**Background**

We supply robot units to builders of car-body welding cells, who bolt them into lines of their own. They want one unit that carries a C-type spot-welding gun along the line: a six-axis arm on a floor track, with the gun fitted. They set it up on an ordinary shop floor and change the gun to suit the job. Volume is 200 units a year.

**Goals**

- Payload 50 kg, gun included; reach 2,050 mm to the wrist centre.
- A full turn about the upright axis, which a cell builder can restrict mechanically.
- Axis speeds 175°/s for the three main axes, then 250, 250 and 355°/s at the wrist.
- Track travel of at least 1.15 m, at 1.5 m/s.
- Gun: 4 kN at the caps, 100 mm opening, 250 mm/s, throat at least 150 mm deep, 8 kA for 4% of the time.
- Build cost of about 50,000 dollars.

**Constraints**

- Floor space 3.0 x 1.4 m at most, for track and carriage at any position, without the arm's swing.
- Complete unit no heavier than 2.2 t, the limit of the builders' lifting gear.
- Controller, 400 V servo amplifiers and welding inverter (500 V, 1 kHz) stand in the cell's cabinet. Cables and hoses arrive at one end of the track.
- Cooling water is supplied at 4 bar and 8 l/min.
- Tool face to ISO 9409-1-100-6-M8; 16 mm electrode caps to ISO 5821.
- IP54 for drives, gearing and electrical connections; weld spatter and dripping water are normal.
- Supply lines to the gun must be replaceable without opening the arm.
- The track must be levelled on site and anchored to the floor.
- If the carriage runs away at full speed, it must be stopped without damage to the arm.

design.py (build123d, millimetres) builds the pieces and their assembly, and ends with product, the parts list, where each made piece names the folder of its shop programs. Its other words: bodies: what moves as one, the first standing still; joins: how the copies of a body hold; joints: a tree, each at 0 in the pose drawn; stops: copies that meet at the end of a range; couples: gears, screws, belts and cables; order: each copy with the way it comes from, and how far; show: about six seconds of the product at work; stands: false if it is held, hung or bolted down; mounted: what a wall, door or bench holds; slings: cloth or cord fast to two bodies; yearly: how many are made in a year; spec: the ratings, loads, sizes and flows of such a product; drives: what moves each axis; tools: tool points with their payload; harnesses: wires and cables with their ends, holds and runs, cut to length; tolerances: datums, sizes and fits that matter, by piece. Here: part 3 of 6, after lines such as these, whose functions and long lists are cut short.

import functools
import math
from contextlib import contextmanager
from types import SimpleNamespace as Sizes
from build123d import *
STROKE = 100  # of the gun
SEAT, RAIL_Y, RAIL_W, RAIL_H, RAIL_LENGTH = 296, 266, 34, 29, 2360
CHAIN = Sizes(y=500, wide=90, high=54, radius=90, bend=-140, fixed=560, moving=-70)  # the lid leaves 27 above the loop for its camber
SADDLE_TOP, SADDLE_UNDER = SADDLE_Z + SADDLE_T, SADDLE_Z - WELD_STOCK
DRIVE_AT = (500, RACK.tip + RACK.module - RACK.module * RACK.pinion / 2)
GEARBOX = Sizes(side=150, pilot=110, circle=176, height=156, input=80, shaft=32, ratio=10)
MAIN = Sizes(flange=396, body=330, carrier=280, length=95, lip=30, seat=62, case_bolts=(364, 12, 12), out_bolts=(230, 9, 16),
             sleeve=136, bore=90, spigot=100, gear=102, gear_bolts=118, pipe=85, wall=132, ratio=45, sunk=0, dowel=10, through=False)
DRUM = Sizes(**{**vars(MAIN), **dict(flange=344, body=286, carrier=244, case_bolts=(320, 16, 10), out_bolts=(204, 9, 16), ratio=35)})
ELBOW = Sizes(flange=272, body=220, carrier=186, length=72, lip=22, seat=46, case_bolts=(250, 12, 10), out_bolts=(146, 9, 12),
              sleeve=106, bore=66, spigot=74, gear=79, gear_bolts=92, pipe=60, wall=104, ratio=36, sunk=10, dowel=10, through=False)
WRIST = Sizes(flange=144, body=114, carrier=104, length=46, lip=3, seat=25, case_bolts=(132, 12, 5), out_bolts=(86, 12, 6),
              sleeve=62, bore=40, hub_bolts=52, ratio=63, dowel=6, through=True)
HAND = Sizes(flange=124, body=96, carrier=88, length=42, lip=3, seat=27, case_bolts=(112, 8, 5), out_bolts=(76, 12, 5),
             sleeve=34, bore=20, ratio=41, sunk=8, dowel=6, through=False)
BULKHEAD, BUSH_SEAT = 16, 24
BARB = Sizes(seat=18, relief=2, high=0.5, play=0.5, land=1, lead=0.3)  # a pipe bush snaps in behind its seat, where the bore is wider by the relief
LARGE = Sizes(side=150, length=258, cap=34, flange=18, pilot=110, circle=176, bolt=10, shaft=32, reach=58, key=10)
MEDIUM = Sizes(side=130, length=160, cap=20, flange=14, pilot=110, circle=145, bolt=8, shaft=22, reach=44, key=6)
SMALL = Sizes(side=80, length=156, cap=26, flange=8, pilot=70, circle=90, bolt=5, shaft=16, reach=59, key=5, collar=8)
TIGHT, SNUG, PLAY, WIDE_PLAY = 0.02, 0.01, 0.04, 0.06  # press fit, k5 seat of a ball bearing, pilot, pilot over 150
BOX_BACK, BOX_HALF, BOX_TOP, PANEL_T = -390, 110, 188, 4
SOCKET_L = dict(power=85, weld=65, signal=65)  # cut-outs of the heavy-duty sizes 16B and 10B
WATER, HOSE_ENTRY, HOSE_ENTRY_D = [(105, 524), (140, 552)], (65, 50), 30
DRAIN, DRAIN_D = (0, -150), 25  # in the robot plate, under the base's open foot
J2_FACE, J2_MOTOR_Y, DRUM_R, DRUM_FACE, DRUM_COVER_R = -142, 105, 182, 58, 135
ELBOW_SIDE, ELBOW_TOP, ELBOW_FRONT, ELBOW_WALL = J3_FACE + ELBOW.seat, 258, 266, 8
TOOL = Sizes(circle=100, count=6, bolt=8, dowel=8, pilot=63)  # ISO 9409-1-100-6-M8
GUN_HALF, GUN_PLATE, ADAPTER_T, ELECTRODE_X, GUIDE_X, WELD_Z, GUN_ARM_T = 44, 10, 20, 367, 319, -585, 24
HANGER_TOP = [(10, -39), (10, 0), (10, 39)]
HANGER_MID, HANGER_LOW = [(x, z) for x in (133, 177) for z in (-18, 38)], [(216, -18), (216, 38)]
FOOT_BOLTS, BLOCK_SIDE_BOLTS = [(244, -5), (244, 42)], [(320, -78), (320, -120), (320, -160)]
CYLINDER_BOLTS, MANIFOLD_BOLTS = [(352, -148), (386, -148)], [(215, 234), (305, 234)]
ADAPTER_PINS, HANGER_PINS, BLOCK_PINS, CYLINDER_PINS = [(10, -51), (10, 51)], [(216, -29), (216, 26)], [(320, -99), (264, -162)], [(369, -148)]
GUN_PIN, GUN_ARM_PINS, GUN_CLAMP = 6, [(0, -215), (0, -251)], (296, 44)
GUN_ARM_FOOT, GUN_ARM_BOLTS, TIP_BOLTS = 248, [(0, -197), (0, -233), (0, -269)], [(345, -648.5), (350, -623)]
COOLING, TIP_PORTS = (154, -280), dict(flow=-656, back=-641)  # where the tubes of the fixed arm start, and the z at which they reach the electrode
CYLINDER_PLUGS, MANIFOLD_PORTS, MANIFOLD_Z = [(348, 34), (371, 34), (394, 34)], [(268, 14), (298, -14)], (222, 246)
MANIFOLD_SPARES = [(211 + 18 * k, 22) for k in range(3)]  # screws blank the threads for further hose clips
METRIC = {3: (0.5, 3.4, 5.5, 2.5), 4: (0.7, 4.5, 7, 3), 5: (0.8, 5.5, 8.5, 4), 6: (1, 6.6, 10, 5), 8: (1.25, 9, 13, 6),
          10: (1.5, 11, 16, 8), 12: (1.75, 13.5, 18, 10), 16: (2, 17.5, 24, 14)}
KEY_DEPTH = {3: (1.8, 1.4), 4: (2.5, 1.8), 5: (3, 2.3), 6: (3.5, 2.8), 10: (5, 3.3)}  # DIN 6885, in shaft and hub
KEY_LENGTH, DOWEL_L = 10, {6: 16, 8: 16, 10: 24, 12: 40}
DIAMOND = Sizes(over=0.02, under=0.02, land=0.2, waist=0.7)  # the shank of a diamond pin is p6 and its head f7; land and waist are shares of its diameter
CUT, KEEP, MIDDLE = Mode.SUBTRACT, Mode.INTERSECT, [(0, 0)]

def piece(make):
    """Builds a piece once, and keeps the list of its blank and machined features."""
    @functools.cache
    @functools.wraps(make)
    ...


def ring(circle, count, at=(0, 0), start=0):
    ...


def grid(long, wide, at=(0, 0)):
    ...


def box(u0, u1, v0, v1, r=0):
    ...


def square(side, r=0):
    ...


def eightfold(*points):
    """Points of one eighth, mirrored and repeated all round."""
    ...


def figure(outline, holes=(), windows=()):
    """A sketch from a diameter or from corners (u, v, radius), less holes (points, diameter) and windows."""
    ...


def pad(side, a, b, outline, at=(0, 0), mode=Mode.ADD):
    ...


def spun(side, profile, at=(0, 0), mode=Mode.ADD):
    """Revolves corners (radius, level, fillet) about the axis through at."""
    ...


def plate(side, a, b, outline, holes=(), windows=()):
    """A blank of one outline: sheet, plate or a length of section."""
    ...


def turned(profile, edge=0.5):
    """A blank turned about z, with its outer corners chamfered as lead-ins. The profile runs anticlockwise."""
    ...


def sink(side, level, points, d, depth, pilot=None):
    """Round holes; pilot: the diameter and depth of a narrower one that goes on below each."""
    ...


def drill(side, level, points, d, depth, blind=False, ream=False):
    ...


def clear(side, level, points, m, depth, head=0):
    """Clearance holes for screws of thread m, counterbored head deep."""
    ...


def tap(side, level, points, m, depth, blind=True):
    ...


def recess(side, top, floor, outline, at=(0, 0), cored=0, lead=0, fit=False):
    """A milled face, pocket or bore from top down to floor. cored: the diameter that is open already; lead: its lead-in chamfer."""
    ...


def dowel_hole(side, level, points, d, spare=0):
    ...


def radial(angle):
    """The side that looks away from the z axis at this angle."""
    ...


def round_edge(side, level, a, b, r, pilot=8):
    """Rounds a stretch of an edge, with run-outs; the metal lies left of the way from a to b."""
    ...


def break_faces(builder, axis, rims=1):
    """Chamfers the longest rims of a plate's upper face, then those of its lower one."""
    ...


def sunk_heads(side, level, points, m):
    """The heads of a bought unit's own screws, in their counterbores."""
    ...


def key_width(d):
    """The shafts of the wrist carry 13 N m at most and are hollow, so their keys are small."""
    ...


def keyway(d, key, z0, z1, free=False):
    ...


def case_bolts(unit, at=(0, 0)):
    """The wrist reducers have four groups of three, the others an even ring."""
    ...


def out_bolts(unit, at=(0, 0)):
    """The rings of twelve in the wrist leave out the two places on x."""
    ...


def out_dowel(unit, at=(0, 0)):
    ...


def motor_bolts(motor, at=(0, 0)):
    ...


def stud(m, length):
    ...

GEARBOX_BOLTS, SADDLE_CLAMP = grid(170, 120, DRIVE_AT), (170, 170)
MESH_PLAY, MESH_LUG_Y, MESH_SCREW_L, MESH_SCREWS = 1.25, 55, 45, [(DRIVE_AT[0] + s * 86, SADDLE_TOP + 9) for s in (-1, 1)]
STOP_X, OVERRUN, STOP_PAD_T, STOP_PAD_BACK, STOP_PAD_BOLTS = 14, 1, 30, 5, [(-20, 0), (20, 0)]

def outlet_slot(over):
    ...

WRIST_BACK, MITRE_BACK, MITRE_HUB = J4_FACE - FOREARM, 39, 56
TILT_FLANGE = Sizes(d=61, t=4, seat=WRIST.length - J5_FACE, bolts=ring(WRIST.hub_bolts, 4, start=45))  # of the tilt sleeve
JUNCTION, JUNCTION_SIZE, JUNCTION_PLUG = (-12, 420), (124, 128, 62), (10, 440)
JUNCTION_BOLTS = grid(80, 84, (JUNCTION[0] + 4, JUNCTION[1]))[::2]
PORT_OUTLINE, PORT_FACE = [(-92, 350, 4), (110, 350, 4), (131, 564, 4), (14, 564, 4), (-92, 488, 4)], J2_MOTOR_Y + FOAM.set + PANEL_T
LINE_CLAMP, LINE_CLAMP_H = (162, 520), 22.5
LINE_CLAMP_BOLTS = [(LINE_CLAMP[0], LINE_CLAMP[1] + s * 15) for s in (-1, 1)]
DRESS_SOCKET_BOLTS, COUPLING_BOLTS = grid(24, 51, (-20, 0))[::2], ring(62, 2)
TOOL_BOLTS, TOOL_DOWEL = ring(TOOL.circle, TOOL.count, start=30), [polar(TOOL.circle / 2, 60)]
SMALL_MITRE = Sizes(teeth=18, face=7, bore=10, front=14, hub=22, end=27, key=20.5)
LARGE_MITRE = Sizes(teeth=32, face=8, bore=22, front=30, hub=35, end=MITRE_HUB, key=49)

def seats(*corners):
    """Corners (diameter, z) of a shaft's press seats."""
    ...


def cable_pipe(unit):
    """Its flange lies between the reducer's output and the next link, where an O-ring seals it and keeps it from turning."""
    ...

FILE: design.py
@piece
def make_cable_pipe():
    return cable_pipe(MAIN)


@piece
def make_elbow_pipe():
    return cable_pipe(ELBOW)


def bush_neck(unit):
    """Radius, from and to of the stretch between a bush's barb and its flange."""
    return unit.pipe / 2 + 2 * TIGHT, -BARB.seat - BARB.play, 0


def web_bush(unit):
    """Carries a cable pipe's bore on through the casting, and ends it in a flared mouth on which the wires slide."""
    r, (seat, back, _) = unit.pipe / 2, bush_neck(unit)
    barb = [(r - BARB.lead, 1 - BUSH_SEAT), (r + BARB.high, back - BARB.land), (r + BARB.high, back)]
    return round_piece([(r - 4, 1 - BUSH_SEAT), *barb, (seat, back), (seat, 0), (r + 7, 0), (r + 7, 5), (r + 3, 5), (r - 0.5, 3.5), (r - 3, 0.5), (r - 4, -4)])


@piece
def make_pipe_bush():
    return web_bush(MAIN)


@piece
def make_elbow_bush():
    return web_bush(ELBOW)


# ================================================================ welding gun
@piece
def make_centring_ring():
    with BuildPart() as spigot:
        turned([(25, -6), (TOOL.pilot / 2 - PLAY / 2, -6), (TOOL.pilot / 2 - PLAY / 2, 4.9), (25, 4.9)])
    return spigot.part


def tap_both(level, points, m, depth):
    tap("+Y", level, points, m, depth)
    tap("-Y", -level, points, m, depth)


def pin_both(level, points):
    drill("+Y", level, points, GUN_PIN, GUN_PLATE, blind=True, ream=True)
    drill("-Y", -level, points, GUN_PIN, GUN_PLATE, blind=True, ream=True)


@piece
def make_gun_adapter():
    half = GUN_HALF + GUN_PLATE
    with BuildPart() as adapter:
        plate("X", 0, ADAPTER_T, box(-half, half, -60, 60, 4))
        recess("-X", 0, 5, TOOL.pilot, lead=0.5)
        drill("-X", 0, TOOL_DOWEL, TOOL.dowel, 9, blind=True, ream=True)
        clear("+X", ADAPTER_T, TOOL_BOLTS, TOOL.bolt, ADAPTER_T, head=11)
        tap_both(half, HANGER_TOP, 8, 17)
        pin_both(half, ADAPTER_PINS)
    return adapter.part


@piece
def make_hanger():
    with BuildPart() as hanger:
        plate("Y", 0, GUN_PLATE, [(1, -59, 3), (22, -59, 30), (94, -36, 30), (226, -36, 4), (226, 49, 4), (40, 47, 30), (20, 59, 20), (1, 59, 3)])
        clear("+Y", GUN_PLATE, HANGER_TOP + HANGER_MID + HANGER_LOW, 8, GUN_PLATE)
        drill("+Y", GUN_PLATE, ADAPTER_PINS + HANGER_PINS, GUN_PIN, GUN_PLATE, ream=True)
    return hanger.part


@piece
def make_side_plate():
    with BuildPart() as side:
        plate("Y", 0, GUN_PLATE, [(200, 249, 3), (200, 190, 12), (226, 162, 12), (226, 84, 12), (204, 58, 12), (204, -36, 12), (250, -150, 12), (250, -174, 4), (399, -174, 4),
                                  (399, -136, 8), (332, -64, 12), (320, 249, 3)])
        break_faces(side, Axis.Y)
        clear("+Y", GUN_PLATE, HANGER_LOW + FOOT_BOLTS, 8, GUN_PLATE)
        clear("+Y", GUN_PLATE, BLOCK_SIDE_BOLTS + CYLINDER_BOLTS, 10, GUN_PLATE)
        clear("+Y", GUN_PLATE, MANIFOLD_BOLTS, 6, GUN_PLATE)
        clear("+Y", GUN_PLATE, [(244, -48), (296, -44), (296, 0)], 6, GUN_PLATE)  # for other transformers and arms
        tap("+Y", GUN_PLATE, [GUN_CLAMP], 8, GUN_PLATE, blind=False)
        drill("+Y", GUN_PLATE, HANGER_PINS + BLOCK_PINS + CYLINDER_PINS, GUN_PIN, GUN_PLATE, ream=True)
    return side.part


@piece
def make_water_manifold():
    with BuildPart() as manifold:
        plate("Z", *MANIFOLD_Z, box(203, 317, -GUN_HALF, GUN_HALF, 2))
        tap("+Z", MANIFOLD_Z[1], MANIFOLD_PORTS, 16, MANIFOLD_Z[1] - MANIFOLD_Z[0], blind=False)
        tap("+Z", MANIFOLD_Z[1], MANIFOLD_SPARES, 8, 17)
        tap_both(GUN_HALF, MANIFOLD_BOLTS, 6, 12)
    return manifold.part


BLOCK_BACK, BLOCK_NOSE, BUSH_D, TRANSFORMER = -62, 303, 25, Sizes(top=88, under=222, front=-125, back=160)
# The live arm is insulated from its block. A ceramic dowel takes the weld's 4 kN of shear at 51 MPa, and a diamond pin clocks the arm.
# Three screws at 18 kN keep the joint shut against 476 N m, through a steel plate on a laminate pad: 20 MPa in the pad, and 17 to 44 MPa in the insulator during a weld
LAMINATE_T, PAD_SEAT, PRESSURE_T = 2, 278, 10
BLOCK_FOOT, PRESSURE_SEAT = GUN_ARM_FOOT + LAMINATE_T, PAD_SEAT + LAMINATE_T
BUSH_L, WIPER_Z, WIPER_L = 28, -174, 4  # two bushes guide the current rod, behind a wiper


@piece
def make_arm_block():
    with BuildPart() as block:
        plate("Y", -GUN_HALF, GUN_HALF, [(BLOCK_FOOT, BLOCK_BACK, 2), (BLOCK_FOOT, -284, 2), (286, -284, 4), (BLOCK_NOSE, -276, 4), (BLOCK_NOSE, -180, 11), (335, -176, 3), (335, BLOCK_BACK, 2)])
        tap_both(GUN_HALF, BLOCK_SIDE_BOLTS, 10, 20)
        pin_both(GUN_HALF, BLOCK_PINS)
        recess("+X", BLOCK_NOSE + 4, PAD_SEAT, box(-19, 19, -298, -185, 6.5))
        clear("+X", PAD_SEAT, GUN_ARM_BOLTS, 12, PAD_SEAT - BLOCK_FOOT)
        dowel_hole("-X", BLOCK_FOOT, GUN_ARM_PINS, 10)
        drill("+Z", BLOCK_BACK, [(GUIDE_X, 0)], BUSH_D, 128, ream=True)
    return block.part


@piece
def make_arm_insulator():
    with BuildPart() as sheet:
        plate("X", GUN_ARM_FOOT, BLOCK_FOOT, box(-15, 15, -287, -181, 2), [(GUN_ARM_BOLTS + GUN_ARM_PINS, 10.5)])
    return sheet.part


@piece
def make_pressure_pad():
    with BuildPart() as sheet:
        plate("X", PAD_SEAT, PRESSURE_SEAT, box(-18, 18, -284, -185.5, 6), [(GUN_ARM_BOLTS, 10.5)])
    return sheet.part


@piece
def make_pressure_plate():
    with BuildPart() as bar:
        plate("X", PRESSURE_SEAT, PRESSURE_SEAT + PRESSURE_T, box(-16, 16, -281, -187, 5))
        clear("+X", PRESSURE_SEAT + PRESSURE_T, GUN_ARM_BOLTS, 10, PRESSURE_T)
    return bar.part


HEEL_X, HEEL_BOLTS, SENSOR_BOLTS, GUN_ARM_TOP, TIP_FACE = 176, [(0, -202), (0, -231)], [(0, -462), (0, -498)], 136, -614
TUBE_KEEPER, FOOT_SCREWS = [(161, -390)], [(236, z) for _, z in GUN_ARM_BOLTS]  # the small screws at the foot take a voltage pick-up's lugs
HEEL_SEATS, COOLING_D, COOLING_R, COOLING_Y = (104, 162), 6, 18, 8
# Water runs up a tube inside each electrode to the cap, and back round that tube
CUP_D, CUP_FLOOR, TIP_CHAMBER, TIP_TUBE, TUBE_END = 14, 3.5, -645, (-652, WELD_Z - 13), ELECTRODE_X - 3
STEM, CAP = Sizes(d=15.5, length=16, socket=18), Sizes(d=12, length=8.5, socket=10)  # the 1:10 tapers of ISO 1089 and ISO 5821, from the socket's mouth


def taper(size, depth, over=0):
    return (size.d + over - depth / 10) / 2


def cooling_line(z):
    with BuildLine() as line:
        FilletPolyline(COOLING, (COOLING[0], z), (TUBE_END, z), radius=COOLING_R)
    return line.wire()


@piece
def make_fixed_arm():
    half, axis, floor = GUN_ARM_T / 2, (ELECTRODE_X, 0), TIP_FACE - STEM.socket
    with BuildPart() as arm:
        plate("Y", -half, half, [(HEEL_X, -184, 2), (GUN_ARM_FOOT, -184, 2), (GUN_ARM_FOOT, -308, 10), (200, -348, 35), (200, -622, 22), (300, -622, 30), (330, TIP_FACE, 30), (392, TIP_FACE, 2),
                                 (392, -666, 2), (272, -668, 30), (GUN_ARM_TOP, -690, 36), (GUN_ARM_TOP, -308, 30), (200, -276, 11), (HEEL_X, -248, 4)])
        break_faces(arm, Axis.Y)
        tap("+X", GUN_ARM_FOOT, GUN_ARM_BOLTS, 10, 22)
        dowel_hole("+X", GUN_ARM_FOOT, GUN_ARM_PINS, 10)
        tap("-X", HEEL_X, HEEL_BOLTS, 8, 19)
        tap("-X", GUN_ARM_TOP, SENSOR_BOLTS, 4, 8)
        drill("+Y", half, [(207, -218)], 10, GUN_ARM_T)
        spun("Z", [(0, floor - 4.1), (taper(STEM, STEM.socket), floor), (STEM.d / 2, TIP_FACE), (0, TIP_FACE)], axis, CUT)
        drill("+Z", floor, [axis], 8, floor - TIP_CHAMBER, blind=True)
        spun("Z", [(0, TIP_CHAMBER - 2.4), (4, TIP_CHAMBER), (0, TIP_CHAMBER)], axis, CUT)
        drill("+Z", TIP_CHAMBER, [axis], 5.1, 14, blind=True)
        for side, s, z in zip(("+Y", "-Y"), (1, -1), TIP_PORTS.values()):
            with BuildSketch(mode=Mode.PRIVATE) as groove:
                SlotArc(cooling_line(z), COOLING_D + 0.2)
            recess(side, s * half, s * (COOLING_Y - COOLING_D / 2), groove.sketch)
            recess(side, s * half, s * CUP_FLOOR, CUP_D, (ELECTRODE_X, z), fit=True)
            drill(side, s * CUP_FLOOR, [(ELECTRODE_X, z)], 4.5, CUP_FLOOR, blind=True)
            round_edge(side, s * half, (268, -622), (226, -622), 8)
            round_edge(side, s * half, (216, -677), (260, -670), 8)
        tap("+Y", half, TIP_BOLTS + TUBE_KEEPER, 4, GUN_ARM_T, blind=False)
        tap("+Y", half, FOOT_SCREWS, 4, 4.2)
    return arm.part


def arm_tube(z):
    path = cooling_line(z)
    with BuildPart() as tube:
        with BuildSketch(Plane(path @ 0, z_dir=path % 0)):
            Circle(COOLING_D / 2)
            Circle(COOLING_D / 2 - 1, mode=CUT)
        sweep(path=path)
    return tube.part


@piece
def make_cooling_tube():
    return arm_tube(TIP_PORTS["flow"])


@piece
def make_return_tube():
    return arm_tube(TIP_PORTS["back"])


@piece
def make_water_cup():
    r, high, mouth, end = CUP_D / 2 - 0.05, GUN_ARM_T / 2 - CUP_FLOOR, [(0, COOLING_Y - CUP_FLOOR)], TUBE_END - ELECTRODE_X
    with BuildPart() as cup:  # turns the water from a tube's end into the arm
        turned([(3, 0), (r, 0), (r, high), (0, high), (0, high - 1.5), (3, high - 1.5)], 0)
        drill("-X", -CUP_D / 2, mouth, COOLING_D + 0.1, end + CUP_D / 2, blind=True)
        spun("X", [(0, end), (COOLING_D / 2 + 0.05, end), (0, end + 1.8)], *mouth, CUT)  # the drill's point breaks into the cup
    return cup.part


@piece
def make_tip_cover():
    with BuildPart() as cover:
        plate("Y", 0, 5, [(280, -622, 2), (280, -673, 2), (397, -664, 2), (398, -602, 2)], [(TIP_BOLTS, 4.5)])
    return cover.part


TERMINAL_BOLTS = [(96, 0), (192, 0)]
# The shunt rolls in a U between the side plates; its 500 mm2 carry the 1650 A that the weld current is in heat
SHUNT = Sizes(wide=50, t=10, end=40, fixed=TRANSFORMER.under + 4, moving=301, bend=50, leaves=17)
ROD_END, SHUNT_PITCH, SHUNT_SCREW_L = -4, 33, {"Terminal screw": 25, "Shunt screw": 45}
SHUNT_BOLTS, ROD_CLAMP_BOLTS = (ring(SHUNT_PITCH, 2, (0, z)) for z in (16, ROD_END - SHUNT.end / 2))


@piece
def make_conductor():
    z, (upper, lower) = TRANSFORMER.front, HEEL_SEATS
    with BuildPart() as bar:
        plate("Y", -15, 15, [(86, z), (206, z), (206, z - 12, 2), (132, z - 12, 6.5), (132, -184, 6.5), (HEEL_X, -184), (HEEL_X, -242, 2), (lower, -242, 2), (lower, -216, 6.5),
                             (upper, -216, 3), (upper, -184, 3), (111, -176, 8), (111, z - 12, 6.5), (86, z - 12, 2)])
        drill("+Z", z, TERMINAL_BOLTS, 11, 12)  # their play lets the heel screws draw the bar to the arm first
        for at, x in zip(HEEL_BOLTS, HEEL_SEATS):
            clear("+X", HEEL_X, [at], 8, HEEL_X - x)
    return bar.part


HOLDER_BACK, HOLDER_FRONT, SHANK_END, CAP_L, ROD_D, ROD_START = -292, -332, -447, 20, 20, -316
OVERTRAVEL = 15  # of the cylinder, past the point where new caps meet: the arm springs 1.4 under 4 kN, and each cap is dressed back by 5
HOLDER_WEB, ROD_LOCK, SHANK_D = HOLDER_BACK - 12, (GUIDE_X, -304), 26
EAR_HALF, SLIT, EAR_BOLTS = 13, 5.2, [(395, -304), (395, -323)]  # two screws draw the slit holder shut on the shank
SHANK_FLAT, SHANK_PORTS, WATER_TUBE = -10, [(0, -370), (0, -390)], (WELD_Z + 13, -376)  # flow and return of the moving cap


@piece
def make_electrode_holder():
    half, axis = [(304.5, 20, 6), (378, 20, 8), (387, EAR_HALF, 11), (403, EAR_HALF, 2)], (ELECTRODE_X, 0)
    with BuildPart() as holder:
        plate("Z", HOLDER_FRONT, HOLDER_BACK, half + [(x, -y, r) for x, y, r in reversed(half)])
        recess("+Z", HOLDER_BACK, HOLDER_BACK - 8, 26, axis, lead=0.5)
        recess("+Z", HOLDER_BACK, ROD_START, ROD_D - 3 * TIGHT, (GUIDE_X, 0), lead=0.5)
        recess("-Z", HOLDER_FRONT, HOLDER_WEB, SHANK_D, axis, lead=0.5)
        clear("+Z", HOLDER_BACK - 8, [axis], 8, 4)
        for side, z in (("+Z", HOLDER_BACK), ("-Z", HOLDER_FRONT)):
            recess(side, z, (HOLDER_BACK + HOLDER_FRONT) / 2, box(-24, 40, -SLIT / 2, SLIT / 2, 2.2), axis)
        clear("+Y", EAR_HALF, EAR_BOLTS, 6, EAR_HALF - SLIT / 2)
        tap("-Y", -EAR_HALF, EAR_BOLTS, 6, EAR_HALF - SLIT / 2, blind=False)
        tap("+Y", 20, [ROD_LOCK], 5, 11, blind=False)
    return holder.part


@piece
def make_rod_clamp():
    half, nose, front = SHUNT.wide / 2, GUIDE_X + 16, ROD_END - SHUNT.end
    with BuildPart() as block:  # the shunt's screws also draw its slit shut on the current rod
        plate("Z", front, ROD_END, box(SHUNT.moving, nose, -half, half, 2))
        recess("+Z", ROD_END, front, ROD_D, (GUIDE_X, 0), lead=0.5)
        for side, z in (("+Z", ROD_END), ("-Z", front)):
            recess(side, z, ROD_END - SHUNT.end / 2, box(-SLIT / 2, SLIT / 2, 3 - half, half + 4, 2.2), (GUIDE_X, 0))
        clear("-X", SHUNT.moving, ROD_CLAMP_BOLTS, 8, GUIDE_X - SHUNT.moving)
        tap("+X", nose, ROD_CLAMP_BOLTS, 8, nose - GUIDE_X - SLIT / 2, blind=False)
    return block.part


def round_piece(profile, edge=0.5):
    with BuildPart() as part:
        turned(profile, edge)
    return part.part


@piece
def make_rod_insulator():
    return round_piece([(3.3, -8), (13 - PLAY, -8), (13 - PLAY, 0), (17, 0), (17, 3), (10 + PLAY, 3), (10 + PLAY, -6), (3.3, -6)], 0)


@piece
def make_rod_sleeve():
    return round_piece([(3.1, -3.8), (4.4, -3.8), (4.4, 0), (8, 0), (8, 2), (3.1, 2)], 0)


@piece
def make_bolt_sleeve():
    end = PAD_SEAT - BLOCK_FOOT - 0.5
    return round_piece([(5.1, 0), (6.6, 0), (6.6, end), (5.1, end)], 0)


@piece
def make_guide_bush():
    r, seat = ROD_D / 2 + 0.06, BUSH_D / 2 + TIGHT
    return round_piece([(r, 0), (seat, 0), (seat, BUSH_L), (r, BUSH_L)])


@piece
def make_current_rod():
    return round_piece([(0, ROD_START), (ROD_D / 2, ROD_START), (ROD_D / 2, ROD_END), (0, ROD_END)], 1)


@piece
def make_electrode_shank():
    r, mouth, floor, hollow = (SHANK_D - PLAY) / 2, SHANK_END + STEM.socket, WATER_TUBE[1] - 8, HOLDER_WEB - 12
    with BuildPart() as shank:  # its hollow end stands on the holder's web, clear of the cylinder rod's screw
        turned([(STEM.d / 2, SHANK_END), (11, SHANK_END), (r, HOLDER_FRONT), (r, HOLDER_WEB), (8.5, HOLDER_WEB), (8.5, hollow), (0, hollow), (0, mouth), (taper(STEM, STEM.socket), mouth)])
        drill("-Z", mouth, MIDDLE, 8, floor - mouth, blind=True)
        spun("Z", [(0, floor), (4, floor), (0, floor + 2.4)], mode=CUT)  # the drill's point leads the tube in
        drill("-Z", floor, MIDDLE, 5.1, 20, blind=True)
        recess("-Y", -13, SHANK_FLAT, box(-16, 16, SHANK_PORTS[1][1] - 9, SHANK_PORTS[0][1] + 9, 6.5))
        tap("-Y", SHANK_FLAT, SHANK_PORTS, 8, 10)
    return shank.part


@piece
def make_shank_rib():
    end = HOLDER_FRONT + 0.85 * (SHANK_END - HOLDER_FRONT)
    with BuildPart() as rib:
        plate("Y", -3, 3, [(-13, HOLDER_FRONT), (-48, HOLDER_FRONT), (-48, HOLDER_FRONT - 6), (-14, end), (-11.3, end)])
    return rib.part


def inner_tube(levels):
    with BuildPart() as tube:
        pad("Z", *levels, figure(5, [(MIDDLE, 4)]))
    return tube.part


@piece
def make_water_tube():
    return inner_tube(WATER_TUBE)


@piece
def make_tip_tube():
    return inner_tube(TIP_TUBE)


def electrode(length):
    """From the mouth of its socket to the mouth of its cap. The tapers hold and seal; a gap of 2 behind the cap takes the cap remover."""
    root, tip = -STEM.length, length + CAP.length
    with BuildPart() as stem:
        turned([(0, root), (taper(STEM, STEM.length, TIGHT), root), (8, 10 * (16 - STEM.d - TIGHT)), (8, length - 2), (taper(CAP, -2, TIGHT), length - 2),
                (taper(CAP, CAP.length, TIGHT), tip), (0, tip)])
        for side, z in (("-Z", root), ("+Z", tip)):
            drill(side, z, MIDDLE, 8, length / 2 + 13)
    return stem.part


@piece
def make_moving_electrode():
    return electrode(SHANK_END - WELD_Z - CAP_L)


@piece
def make_fixed_electrode():
    return electrode(WELD_Z - TIP_FACE - CAP_L)


# ================================================================ bought units
def race(r, z, gap=0):
    """The line along which two rings of a bought unit run on each other."""
    return [(r + gap, z - 3), (r + gap + 2, z), (r + gap, z + 3)]


def seal_size(unit):
    """Bore and cord of the O-ring under a reducer's flange."""
    return unit.body + 4, 3 if unit.body > 200 else 1.5


def carrier_length(unit):
    return unit.seat - 2 if hasattr(unit, "gear") else unit.length


def reducer_case(unit):
    r, (bore, cord), m, deep = unit.carrier / 2, seal_size(unit), unit.case_bolts[2], carrier_length(unit)
    back = [(unit.sleeve / 2 + 1, unit.length), (unit.sleeve / 2 + 1, deep + 1), (r + 0.05, deep + 1)] if deep < unit.length else [(r + 0.05, deep)]
    nose = [(unit.body / 2, 4), (unit.body / 2, unit.lip)] if unit.lip > 4 else []
    groove = [(bore / 2 + 1.3 * cord, unit.seat), (bore / 2 + 1.3 * cord, unit.seat - 0.8 * cord), (bore / 2, unit.seat - 0.8 * cord), (bore / 2, unit.seat)]
    with BuildPart() as case:
        spun("Z", [(r + 0.05, min(unit.lip, 4)), *nose, (unit.flange / 2, unit.lip), (unit.flange / 2, unit.seat), *groove, (unit.body / 2, unit.seat), (unit.body / 2, unit.length),
                   *back, *race(r, deep - 10, 0.05)[::-1], *race(r, 14, 0.05)[::-1]])
        if unit.through:
            tap("+Z", unit.seat, case_bolts(unit), m, 12)
        else:
            clear("-Z", unit.lip, case_bolts(unit), m, unit.seat - unit.lip, head=unit.sunk)
        if unit is MAIN or unit is HAND:  # holes in the rim, between the bolts
            count = 2 * unit.case_bolts[1]
            for k in range(count):
                sink(radial(360 * (k + 0.5) / count), unit.flange / 2, [(0, (unit.lip + unit.seat) / 2)], m / 2 + 2, 3)
    return case.part


def reducer_carrier(unit):
    r, m, deep = unit.carrier / 2, unit.out_bolts[2], carrier_length(unit)
    mouth = [(unit.pipe / 2 + 0.05, 8), (unit.pipe / 2 + 0.05, 5), (unit.pipe / 2 + 12, 5), (unit.pipe / 2 + 12, 0)] if hasattr(unit, "pipe") else [(unit.bore / 2 + 1, 8), (unit.bore / 2 + 1, 0)]
    with BuildPart() as carrier:
        spun("Z", [(r, 0), *race(r, 14), *race(r, deep - 10), (r, deep), (unit.sleeve / 2 + 0.05, deep),
                   *race(unit.sleeve / 2, unit.length / 2, 0.05)[::-1], (unit.sleeve / 2 + 0.05, 8), *mouth])
        if unit.through:
            clear("+Z", unit.length, out_bolts(unit), m, unit.length, head=unit.length - 28)
        else:
            tap("-Z", 0, out_bolts(unit), m, 2 * m + 1)
        dowel_hole("-Z", 0, out_dowel(unit), unit.dowel, 1)
    return carrier.part


def reducer_input(unit):
    r, geared = unit.sleeve / 2, hasattr(unit, "gear")
    top = [(r, unit.gear), (unit.spigot / 2, unit.gear), (unit.spigot / 2, unit.gear + 8), (unit.bore / 2, unit.gear + 8)] if geared else [(r, unit.length), (unit.bore / 2, unit.length)]
    with BuildPart() as hub:
        spun("Z", [(unit.bore / 2, 9), (r, 9), *race(r, unit.length / 2), *top])
        if geared:
            tap("+Z", unit.gear, ring(unit.gear_bolts, 6), 6, 12)
        else:
            keyway(unit.bore, key_width(unit.bore), 9, unit.length)
        if unit is WRIST:
            tap("+Z", unit.length, TILT_FLANGE.bolts, 4, 9)
    return hub.part


def motor_sockets(motor):
    """Mouth and way out of each socket."""
    if motor is LARGE:
        return [((motor.side / 2 + 18, y, motor.length - 70), (0, 0, -1)) for y in (-24, 24)]
    return [((motor.side / 2 + 10, -20, motor.length - 45), (0, -1, 0))] if motor is MEDIUM else [((0, 0, motor.length + 6), (0, 0, 1))]


CAGE_Z, CAGE = 2, (SMALL.shaft, 24, 6)  # the front bearing of a wrist motor


def motor_case(motor):
    half, stack, flute = motor.side / 2, motor.length - motor.cap, METRIC[motor.bolt][2] + 5
    with BuildPart() as case:
        pad("Z", 0, motor.flange, square(motor.side, motor.side / 10))
        section = lambda inset: figure(eightfold((half - 1 - inset, half - flute - 2, 3)), [(motor_bolts(motor), flute + 4 + 2 * inset)])
        pad("Z", motor.flange, stack, section(0))
        spun("Z", [(0, stack), (half + (4 if motor is LARGE else -3), stack), (half + (2 if motor is LARGE else -5), motor.length, 4), (0, motor.length)])
        pad("Z", -4, 0, motor.pilot)
        if motor is LARGE:  # seams of stator and brake, holes for lifting eyes, and the ears of the encoder's cap
            for z in (135, 205):
                pad("Z", z, z + 1, figure(square(motor.side), windows=[section(1)]), mode=CUT)
            for side, s in (("+Y", 1), ("-Y", -1)):
                sink(side, s * half, [(-42, 156), (42, 156)], 10, 12)
            ears = ring(motor.side + 4, 4, start=45)
            for at in ears:
                pad("Z", motor.length - 16, motor.length, 12, at)
            sunk_heads("+Z", motor.length, ears, 4)
        for (x, y, z), _ in motor_sockets(motor):
            if motor is LARGE:
                pad("Z", z, z + 42, box(-22, 15, -15, 15, 10), (x, y))
            else:
                pad("Z", z - (16 if motor is MEDIUM else 8), z + (16 if motor is MEDIUM else 0), box(-12, 8, 0, 24, 2) if motor is MEDIUM else box(-16, 16, -7, 7, 2), (x, y))
        pad("Z", 12, stack - 24, half + 1, mode=CUT)
        pad("Z", -4, motor.length - 8, motor.shaft + 0.1, mode=CUT)
        if motor is SMALL:
            pad("Z", CAGE_Z - PLAY, CAGE_Z + CAGE[2] + PLAY, CAGE[1] + TIGHT + PLAY, mode=CUT)
        clear("+Z", motor.flange, motor_bolts(motor), motor.bolt, motor.flange)
    return case.part


def keyed_shaft(d, key, reach, top):
    pad("Z", -reach, top, d + TIGHT)
    pad("Z", 6 - reach, -12, box(0, d / 2 + min(key, 8) - KEY_DEPTH[key][0], 0.02 - key / 2, key / 2 - 0.02))


def motor_rotor(motor):
    with BuildPart() as rotor:
        keyed_shaft(motor.shaft, motor.key, motor.reach, motor.length - 9)
        pad("Z", 12.1, motor.length - motor.cap - 24.1, motor.side / 2)
        if motor is LARGE:
            tap("-Z", -motor.reach, MIDDLE, 8, 19)
        if motor is SMALL:
            pad("Z", -motor.collar, -4.5, 22)
            tap("-Z", -motor.reach, MIDDLE, 5, 12)
    return rotor.part


GEARBOX_REACH = SADDLE_TOP - SEAT - 3


@piece
def make_track_gearbox():
    half = GEARBOX.side / 2
    with BuildPart() as case:
        pad("Z", 0, 16, box(-98, 98, -half, half, 8))
        pad("Z", 16, GEARBOX.height, square(GEARBOX.side, 6))
        pad("Z", -20, 0, GEARBOX.pilot)
        spun("Z", [(0, -20), (16.05, -20), (16.05, 10), (45, 10), (45, 58.5), (0, 58.5)], mode=CUT)
        spun("Y", [(0, -half), (55.05, -half), (55.05, 5 - half), (21.05, 5 - half), *race(21, -20, 0.05), (21.05, 20), (0, 20)], (0, GEARBOX.input), CUT)
        drill("+Z", 16, [(x - DRIVE_AT[0], y - DRIVE_AT[1]) for x, y in GEARBOX_BOLTS], 10 + 2 * MESH_PLAY, 16)
        tap("-Y", -half, motor_bolts(LARGE, (0, GEARBOX.input)), 10, 20)
    return case.part


@piece
def make_gearbox_output():
    with BuildPart() as shaft:
        keyed_shaft(GEARBOX.shaft, 10, GEARBOX_REACH, 20)
        pad("Z", 10.1, 58.4, 89.8)
    return shaft.part


@piece
def make_gearbox_input():
    with BuildPart() as hub:
        spun("Z", [(0, -94), (21, -94), *race(21, -55), (21, -8), ((LARGE.shaft + PLAY) / 2, -8), ((LARGE.shaft + PLAY) / 2, -60), (0, -60)])
        keyway(LARGE.shaft, LARGE.key, -60, -8, free=True)
    return hub.part


@functools.cache
def make_bearing_part(bore, outside, wide, part):
    """The inner or outer ring, or the balls in their cage, which are drawn as one ring."""
    pitch, ball, z = (bore + outside) / 4, 0.3 * wide, wide / 2
    with BuildPart() as bearing:
        if part == "cage":
            spun("Z", ring(2 * ball - PLAY, 4, (pitch, z)))
        else:
            seat, s = (bore / 2, -1) if part == "inner" else (outside / 2, 1)
            lip = pitch + s * ball / 2
            spun("Z", [(seat, wide), (seat, 0), (lip, 0), (lip, z - ball / 2), (pitch + s * ball, z), (lip, z + ball / 2), (lip, wide)])
    return bearing.part


@functools.cache
def make_bush(bore, outside, wide):
    with BuildPart() as bush:
        pad("Z", 0, wide, figure(outside + TIGHT, [(MIDDLE, bore + TIGHT + PLAY)]))
    return bush.part


@functools.cache
def make_lip_seal(d):
    r = d / 2
    with BuildPart() as seal:
        spun("Z", [(r + 7.5, 0), (r + 7.5, 10), (r + 1, 10), (r, 3), (r + 1, 1), (r + 2.5, 2), (r + 2.5, 8), (r + 5.5, 8), (r + 5.5, 0)])
    return seal.part


@functools.cache
def make_o_ring(bore, cord):
    with BuildPart() as seal:
        Torus((bore + cord) / 2, cord / 2)
    return seal.part


@functools.cache
def make_screw(m, length):
    with BuildPart() as screw:  # ISO 4762
        head, key = METRIC[m][2:]
        spun("Z", [(0, -length), (m / 2 - 0.5, -length), (m / 2, 0.5 - length), (m / 2, 0), (head / 2, 0), (head / 2, 0.9 * m), (head / 2 - 0.1 * m, m), (0, m)])
        pad("Z", 0.45 * m, m, ring(key / math.cos(math.pi / 6), 6), mode=CUT)
    return screw.part


BUTTON_L = {6: 6, 10: 12}


@functools.cache
def make_button_screw(m):
    r, high, key = 0.875 * m, 0.55 * m, {6: 4, 10: 6}[m]
    with BuildSketch(Plane.XZ) as head:
        with BuildLine():
            dome = RadiusArc((0.4 * m, high), (r, 0.08 * m), m)
            Polyline(dome @ 1, (r, 0), (0, 0), (0, high), dome @ 0)
        make_face()
    with BuildPart() as screw:  # ISO 7380
        revolve(head.sketch, Axis.Z)
        pad("Z", -BUTTON_L[m], 0, m)
        pad("Z", high / 3, high, ring(key / math.cos(math.pi / 6), 6), mode=CUT)
    return screw.part


@piece
def make_mesh_screw():
    with BuildPart() as screw:  # ISO 4017
        pad("Z", -MESH_SCREW_L, 0, 8)
        pad("Z", 0, 5.3, ring(15, 6))
    return screw.part


EARTH_NUT_T = 6.8


@functools.cache
def make_nut(m, high=None):
    with BuildPart() as nut:  # ISO 4035, or ISO 4032 with its height
        pad("Z", 0, high or m / 2, figure(ring(METRIC[m][2] / math.cos(math.pi / 6), 6), [(MIDDLE, m)]))
    return nut.part


@functools.cache
def make_lock_nut(m):
    flats, (thread, high) = METRIC[m][2], {6: (5.2, 7), 8: (6.8, 9.2)}[m]
    with BuildPart() as nut:  # ISO 7040
        pad("Z", 0, thread, ring(flats / math.cos(math.pi / 6), 6))
        pad("Z", thread, high, 0.87 * flats)
        pad("Z", 0, high, m, mode=CUT)
    return nut.part


WASHER_T, PLAIN_T, KEEPER_T, LUG_T = 0.8, 1.6, 3, 3  # a toothed washer as pressed flat, a plain one, a thick one, and the palm of a twin earth lug


@functools.cache
def make_washer(bore, outside, t):
    return round_piece([(bore / 2, 0), (outside / 2, 0), (outside / 2, t), (bore / 2, t)], 0)


@functools.cache
def make_plug(m, length):
    with BuildPart() as plug:  # ISO 4026
        pad("Z", -length, 0, m)
        pad("Z", -0.4 * length, 0, ring(m / 2 / math.cos(math.pi / 6), 6), mode=CUT)
    return plug.part


@functools.cache
def make_dowel(d, length):
    return round_piece([(0, 0), (d / 2, 0), (d / 2, length), (0, length)])


@functools.cache
def make_diamond_pin(d):
    """Its shank lies under z = 0; its head bears on two lands, toward +x and -x."""
    r, head, half, land, waist = (d + DIAMOND.over) / 2, (d - DIAMOND.under) / 2, DOWEL_L[d] / 2, DIAMOND.land * d / 2, DIAMOND.waist * d / 2
    with BuildPart() as pin:
        turned([(0, -half), (r, -half), (r, 0), (head, 0), (head, half), (0, half)])
        pad("Z", 0, half, figure(square(2 * d), windows=[[(head, land), (0, waist), (-head, land), (-head, -land), (0, -waist), (head, -land)]]), mode=CUT)
    return pin.part


@piece
def make_pull_dowel():
    r = (GUN_PIN + SNUG) / 2  # m6 in a reamed H7 hole
    return round_piece([(0, -2 * GUN_PLATE), (r, -2 * GUN_PLATE), (r, 0), (1.65, 0), (1.65, -8), (0, -8)], 0.3)  # ISO 8735


@functools.cache
def make_key(w):
    with BuildPart() as key:  # DIN 6885 A
        with BuildSketch(Plane.YZ):
            SlotOverall(KEY_LENGTH, w, rotation=90)
        extrude(amount=w)
    return key.part

def mitre(size, back):
    """A mitre gear of module 2 whose apex is the origin; a tooth stands on +x."""
    r, bore, cone = size.teeth, size.bore, math.sqrt(0.5)
    inner = 1 - size.face * cone / r
    flank = [(1.85, -2.9), (1.78, -1.2), (1.54, 0), (0.7, 1.9)]
    tooth = flank + [(-u, v) for u, v in reversed(flank)]
    root = (r - 2.5 * cone, r + 2.5 * cone)
    with BuildPart() as one:
        loft([Plane((r * k, 0, r * k), (0, -1, 0), (-1, 0, -1)) * figure([(u * k, -v * k) for u, v in tooth]) for k in (inner, 1)])
    with BuildPart() as gear:
        spun("Z", [(bore / 2, size.front), (root[0] * inner - 1.5, size.front), (root[0] * inner, root[1] * inner), root, (root[0] - 2, root[1] + 2),
                   (size.hub / 2 + 3, root[1] + 2), (size.hub / 2 + 3, back), *seats((size.hub, back), (size.hub, size.end)), (bore / 2, size.end)])
        keyway(bore, key_width(bore), size.front - 2, size.end)
        with PolarLocations(0, size.teeth):
            add(one.part)
    return gear.part


@piece
def make_small_mitre():
    return mitre(SMALL_MITRE, 23)


@piece
def make_large_mitre():
    return mitre(LARGE_MITRE, MITRE_BACK)


def clamp(d, height, length):
    """A rubber-lined ring on a stud; the bundle runs along x."""
    with BuildPart() as holder:
        pad("X", -9, 9, d + 8, (0, height))
        pad("Z", 0, height, ring(15, 6))
        pad("X", -10, 10, d, (0, height), CUT)
        stud(8, length)
    return holder.part


def make_stop_pad(stop):
    with BuildPart() as cushion:  # its screws bear on the steel back
        pad("Z", 0, STOP_PAD_T, [(*corner, 3) for corner in grid(stop.long, stop.wide)])
        clear("+Z", STOP_PAD_T, STOP_PAD_BOLTS, 6, STOP_PAD_T, head=STOP_PAD_T - STOP_PAD_BACK)
    return cushion.part


def plug_locks(long, at=(0, 0)):
    return ring(long - 12, 2, at, 90)


def heavy_socket(long):
    with BuildPart() as socket:
        pad("Z", 0, 4, box(-21.5, 21.5, -long / 2 - 14, long / 2 + 14, 4))
        pad("Z", -18, 14, box(-17, 17, 0.5 - long / 2, long / 2 - 0.5, 3))
        clear("+Z", 4, grid(32, long + 18), 4, 4)
        tap("+Z", 14, plug_locks(long), 4, 8)
    return socket.part


@piece
def make_panel_socket():
    return heavy_socket(SOCKET_L["power"])


@piece
def make_small_socket():
    return heavy_socket(SOCKET_L["weld"])


PLUG_OUT, PLUG_GLAND = 42, 20  # a plug's cable leaves so far from the panel, and so far beyond the cut-out


def heavy_plug(long, gland):
    with BuildPart() as plug:
        pad("Z", 4, 66, box(-21.5, 21.5, -long / 2 - 4, long / 2 + 4, 6))
        pad("Y", 0, long / 2 + PLUG_GLAND, gland, (0, PLUG_OUT))
        pad("Z", 4, 14, box(-17, 17, 0.5 - long / 2, long / 2 - 0.5, 3), mode=CUT)
        clear("+Z", 66, plug_locks(long), 4, 52, head=44)
    return plug.part


@piece
def make_panel_plug():
    return heavy_plug(SOCKET_L["power"], 42)


@piece
def make_small_plug():
    return heavy_plug(SOCKET_L["weld"], 26)


DRESS_AXIS, DRESS_REACH, COUPLING_HALF, COUPLING_PITCH = 34, 62, 25, 12
DRESS_LOCKS = ring(56, 2, (0, DRESS_AXIS), 90)


def dress_housing(s):
    pad("X", 0, s * 44, [(-21, 0.5 * (s > 0)), (21, 0.5 * (s > 0)), (21, 2 * DRESS_AXIS, 18), (-21, 2 * DRESS_AXIS, 18)])
    pad("X", 0, s * DRESS_REACH, 26, (0, DRESS_AXIS))
    pad("X", 0, 10, box(-15, 15, -22, 22, 3), (0, DRESS_AXIS), CUT if s > 0 else Mode.ADD)


@piece
def make_dress_socket():
    with BuildPart() as socket:
        dress_housing(-1)
        for at in DRESS_SOCKET_BOLTS:
            pad("Z", 0, 4, box(-7, 7, -7, 7, 2), at)
        clear("+Z", 4, DRESS_SOCKET_BOLTS, 4, 4)
        tap("+X", 0, DRESS_LOCKS, 4, 8)
    return socket.part


@piece
def make_dress_plug():
    with BuildPart() as plug:
        dress_housing(1)
        clear("+X", 44, DRESS_LOCKS, 4, 44, head=37)
    return plug.part


@piece
def make_hose_coupling():
    with BuildPart() as block:
        pad("X", -COUPLING_HALF, COUPLING_HALF, box(-9, 9, 0, DRESS_AXIS + 27, 3))
        pad("Z", 0, 4, box(-37, 37, -6, 6, 3))
        sink("+X", COUPLING_HALF, [(0, DRESS_AXIS + COUPLING_PITCH * (k - 1.5)) for k in range(4)], ARM_HOSE[1], 2 * COUPLING_HALF)
        clear("+Z", 4, COUPLING_BOLTS, 4, 4)
    return block.part


@piece
def make_line_clamp():
    with BuildPart() as block:  # for the user's air and signal lines
        pad("Y", DRUM_FACE, DRUM_FACE + LINE_CLAMP_H, box(-12, 12, -22, 22, 3), LINE_CLAMP)
        sink("+Y", DRUM_FACE + LINE_CLAMP_H, ring(10, 2, LINE_CLAMP, 90), 4, 12)
        clear("+Y", DRUM_FACE + LINE_CLAMP_H, LINE_CLAMP_BOLTS, 4, LINE_CLAMP_H)
    return block.part


HOSE, ARM_HOSE, TWIN_PITCH = (12, 9), (8, 6), 14  # through the joints each way runs in two thin hoses, which bear more twist than one thick one
BULKHEAD_MOUTH, FITTING_MOUTH, FORK_MOUTH, ELBOW_MOUTH = (0, 28, 33), (0, 0, 22), (0, 0, 26), (0, -34, 17)


@piece
def make_water_bulkhead():
    _, y, z = BULKHEAD_MOUTH
    with BuildPart() as elbow:
        stud(16, 18)
        pad("Z", 0, z + 11, 22)
        pad("Y", 0, y, 19, (0, z))
        pad("Z", -18, -4, HOSE[0] - PLAY, mode=CUT)
        pad("Z", -18, z + 5, HOSE[1], mode=CUT)
        pad("Y", 0, y, 8, (0, z), CUT)
    return elbow.part


def twin_ports(side, start, mouth, v=0):
    """The body of a fitting with two mouths side by side."""
    web = start + math.copysign(10, mouth - start)
    pad(side, start, mouth, box(-TWIN_PITCH, TWIN_PITCH, -7, 7, 6), (0, v))
    pad(side, start + (web - start) / 5, web, box(-11, 11, -5, 5, 4), (0, v), CUT)
    for s in (-1, 1):
        pad(side, web, mouth, ARM_HOSE[1], (s * TWIN_PITCH / 2, v), CUT)


@piece
def make_hose_fork():
    with BuildPart() as fork:
        twin_ports("Z", 0, FORK_MOUTH[2])
        pad("Z", -14, 0, HOSE[0])
        pad("Z", -14, 3, HOSE[1], mode=CUT)
    return fork.part


@piece
def make_hose_fitting():
    with BuildPart() as fitting:
        stud(16, 10)
        pad("Z", 0, 6, ring(25, 6))
        pad("Z", 6, FITTING_MOUTH[2], 20)
        pad("Z", -10, FITTING_MOUTH[2], 7.5, mode=CUT)
    return fitting.part


@piece
def make_hose_elbow():
    _, y, z = ELBOW_MOUTH
    with BuildPart() as elbow:
        stud(16, 10)
        pad("Z", 0, 6, ring(25, 6))
        pad("Z", 6, z + 8, 20)
        twin_ports("Y", -8, y, z)
        pad("Z", -10, z + 5, HOSE[1], mode=CUT)
        pad("Y", -11, 0, 8, (0, z), CUT)
    return elbow.part


@piece
def make_hose_nipple():
    with BuildPart() as nipple:
        stud(8, 5)
        pad("Z", 0, 6, ring(13.8, 6))
        pad("Z", 6, 17, 11)
        pad("Z", -5, 17, 4, mode=CUT)
    return nipple.part


@piece
def make_hose_union():
    return round_piece([(3 - PLAY, -14), (6, -14), (6, 18), (2, 18), (2, 0), (3 - PLAY, 0)], 0)


@piece
def make_lead_grommet():
    return round_piece([(4, -11), (8.2, -11), (8.2, 0), (11, 0), (11, 2), (4, 2)])  # its ribs are drawn smooth


@piece
def make_hose_grommet():
    r = HOSE_ENTRY_D / 2  # its four holes are drawn as one
    return round_piece([(9.7, -PANEL_T - 3), (r - 1, -PANEL_T - 3), (r + 1, -PANEL_T), (r, -PANEL_T), (r, 0), (r + 3, 0), (r + 3, 7), (9.7, 7)], 0)


@piece
def make_drain_valve():
    with BuildPart() as valve:  # its lips keep dust out and open under water
        pad("Z", -12, 0, DRAIN_D + 0.4)
        pad("Z", 0, 3, DRAIN_D + 7)
        pad("Z", 3, 28, DRAIN_D)
        for s in (-1, 1):
            pad("Y", -DRAIN_D, DRAIN_D, [(s * 14, 6), (s * 14, 29), (s * 0.5, 29)], mode=CUT)
        pad("Z", -12, 8, DRAIN_D - 4, mode=CUT)
    return valve.part


@piece
def make_board_spacer():
    with BuildPart() as spacer:
        stud(3, 5)
        pad("Z", 0, 10, ring(6.3, 6))
        tap("+Z", 10, MIDDLE, 3, 6)
    return spacer.part


@piece
def make_battery_box():
    with BuildPart() as case:
        pad("Z", 0, 4, box(-58, 58, -74, 74, 8))
        pad("Z", 4, 42, box(-42, 42, -72, 72, 8))
        clear("+Z", 4, grid(100, 130)[::2], 5, 4)
    return case.part


@piece
def make_junction_box():
    (wide, high, deep), y = JUNCTION_SIZE, PORT_FACE
    with BuildPart() as case:
        pad("Y", y, y + deep, box(-wide / 2, wide / 2, -high / 2, high / 2, 4), JUNCTION)
        for z in (-40, 0, 40):  # couplings for air and user signals
            spun("X", [(0, 40), (13, 40), (13, 62), (9, 62), (9, 78, 2), (0, 78)], (y + 34, JUNCTION[1] + z))
        clear("+Y", y + deep, JUNCTION_BOLTS, 4, deep, head=deep - 6)
    return case.part


@piece
def make_grommet():
    with BuildPart() as grommet:
        for z0, z1, over in ((-ELBOW_WALL - 2, -ELBOW_WALL, 1), (-ELBOW_WALL, 0, 0), (0, 2, 3)):
            pad("Z", z0, z1, figure(outlet_slot(over), windows=[outlet_slot(-3)]))
    return grommet.part


@piece
def make_transformer():
    t, half = TRANSFORMER, GUN_HALF + GUN_PLATE
    with BuildPart() as case:
        pad("Z", t.front, t.back, box(t.top + 14, t.under, -GUN_HALF, GUN_HALF, 4))
        pad("Z", t.front, t.front + 14, box(t.top, t.under, -24, 24, 3))
        for z, top, under in ((-70, t.top, 198), (136, 72, 220)):  # clamping frames of the core
            pad("Z", z, z + 24, box(top, under, -half + 2, half - 2, 4))
        pad("Z", 60, 136, box(t.top + 6, 130, -half + 4, half - 4, 3))
        pad("Z", t.back, t.back + 14, 52, (160, 0))
        pad("Y", -half, half, box(120, 192, -32, 52, 4))
        for s in (-1, 1):  # two feet, with a terminal between them
            pad("Y", s * (SHUNT.wide / 2 + 3), s * GUN_HALF, box(200, 256, -28, 56, 4))
        pad("X", t.under, SHUNT.fixed, grid(SHUNT.wide, SHUNT.end), (0, SHUNT_BOLTS[0][1]))
        pad("Y", GUN_HALF - 8, GUN_HALF, box(140, 210, 88, 130, 3), mode=CUT)  # window on the winding
        for side, s in (("+Y", 1), ("-Y", -1)):
            sunk_heads(side, s * (half - 2), [(127, -58), (187, -58), (84, 148), (208, 148)], 8)
            sunk_heads(side, s * (half - 4), [(119, 74)], 6)
            sunk_heads(side, s * GUN_HALF, [(186, 74), (120, -115), (162, -115)], 6)
        tap_both(half, HANGER_MID, 8, 16)
        tap_both(GUN_HALF, HANGER_LOW + FOOT_BOLTS, 8, 16)
        tap("-Z", t.front, TERMINAL_BOLTS, 8, 14)
        tap("+X", SHUNT.fixed, SHUNT_BOLTS, 8, 16)
    return case.part


@piece
def make_shunt():
    x0, x1, t = SHUNT.fixed, SHUNT.moving, SHUNT.t
    with BuildSketch() as outline:
        with BuildLine():
            bend = CenterArc(((x0 + x1) / 2, SHUNT.bend), (x1 - x0 - t) / 2, 0, 180)
            Line((x1 - t / 2, ROD_END - SHUNT.end), bend @ 0)
            Line(bend @ 1, (x0 + t / 2, SHUNT_BOLTS[0][1] - SHUNT.end / 2))
        trace(line_width=t)
        for k in range(1, SHUNT.leaves):
            inset = t * k / SHUNT.leaves
            with BuildLine():
                bend = CenterArc(((x0 + x1) / 2, SHUNT.bend), (x1 - x0) / 2 - inset, 0, 180)
                Line((x1 - inset, ROD_END), bend @ 0)
                Line(bend @ 1, (x0 + inset, SHUNT_BOLTS[0][1] + SHUNT.end / 2))
            trace(line_width=0.1, mode=CUT)
    with BuildPart() as strap:  # its foils are drawn in threes
        pad("Y", -SHUNT.wide / 2, SHUNT.wide / 2, outline.sketch)
        clear("+X", x0 + t, SHUNT_BOLTS, 8, t)
        clear("-X", x1 - t, ROD_CLAMP_BOLTS, 8, t)
    return strap.part


@functools.cache
def make_washer_screw(length):
    with BuildPart() as screw:  # ISO 10644
        with Locations((0, 0, PLAIN_T)):
            add(make_screw(8, length))
        pad("Z", 0, PLAIN_T, 16)
    return screw.part


CYLINDER_HEAD, STRAP_Z = 120, 44
STRAP_BOLT = (382.5, STRAP_Z)


@piece
def make_gun_cylinder():
    with BuildPart() as case:
        pad("Z", CYLINDER_HEAD, 204, box(337, 418, -34, 44, 4))
        sunk_heads("+Y", 44, grid(62, 66, (377.5, 162)), 4)
        pad("Z", -60, CYLINDER_HEAD, box(338, 402, -30, 24, 5))
        pad("Z", -162, -60, box(338, 402, -32, 32, 5))
        pad("Z", -162, -134, box(338, 400, -GUN_HALF, GUN_HALF, 3))
        spun("X", [(0, 400), (6, 400), (6, 407), (2.5, 408), (2.5, 411), (3.5, 413), (2, 416), (0, 416)], (0, -77))  # grease nipple
        pad("Z", -162, 60, 32.1, (ELECTRODE_X, 0), CUT)
        pad("Z", -80 - OVERTRAVEL, STROKE - 60, square(36.1, 4), (ELECTRODE_X, 0), CUT)
        tap_both(GUN_HALF, CYLINDER_BOLTS, 10, 16)
        pin_both(GUN_HALF, CYLINDER_PINS)
        tap("+Y", 24, [STRAP_BOLT], 4, 10)
    return case.part


@piece
def make_cylinder_rod():
    with BuildPart() as rod:
        pad("Z", HOLDER_BACK - 6, HOLDER_BACK + 3, 20)
        pad("Z", HOLDER_BACK + 3, -80, 32)
        pad("Z", -80, -60, square(36, 4))
        tap("-Z", HOLDER_BACK - 6, MIDDLE, 6, 14)
    return rod.part


@piece
def make_cable_strap():
    with BuildPart() as strap:  # one of two halves
        plate("Z", -5, 5, box(339, 403, -10, 0, 2), [([(x, 0)], d) for (x, _), d in zip(CYLINDER_PLUGS, (6, 4.1, 6.6))])
        clear("+Y", 0, [(STRAP_BOLT[0], 0)], 4, 10)
    return strap.part


@piece
def make_force_sensor():
    with BuildPart() as sensor:
        pad("X", GUN_ARM_TOP - 10, GUN_ARM_TOP, box(-10, 10, -508, -452, 3))
        clear("-X", GUN_ARM_TOP - 10, SENSOR_BOLTS, 4, 10, head=5)
    return sensor.part


@piece
def make_electrode_cap():
    with BuildPart() as cap:  # ISO 5821 F1-16-20
        spun("Z", [(CAP.d / 2, 0), (8, 0), (8, CAP_L, 5), (0, CAP_L), (0, CAP.socket), (taper(CAP, CAP.socket), CAP.socket)])
    return cap.part


UNITS = dict(Main=MAIN, Drum=DRUM, Elbow=ELBOW, Wrist=WRIST, Hand=HAND, Large=LARGE, Medium=MEDIUM, Small=SMALL)
CLAMPS = dict(Chain=(44, CHAIN.high / 2, 16), Earth=(8, CHAIN.high / 2, 16), Trunk=(38, 70, 12), Harness=(33, 52, 8), Lead=(16, 48, 12),
              Hose=(27, DRESS_AXIS, 18), Dress=(31, DRESS_AXIS, 18), Wrist=(31, 50, 8), Tool=(31, 58, 35), Gun=(31, 60, 10))  # bore, height, stud
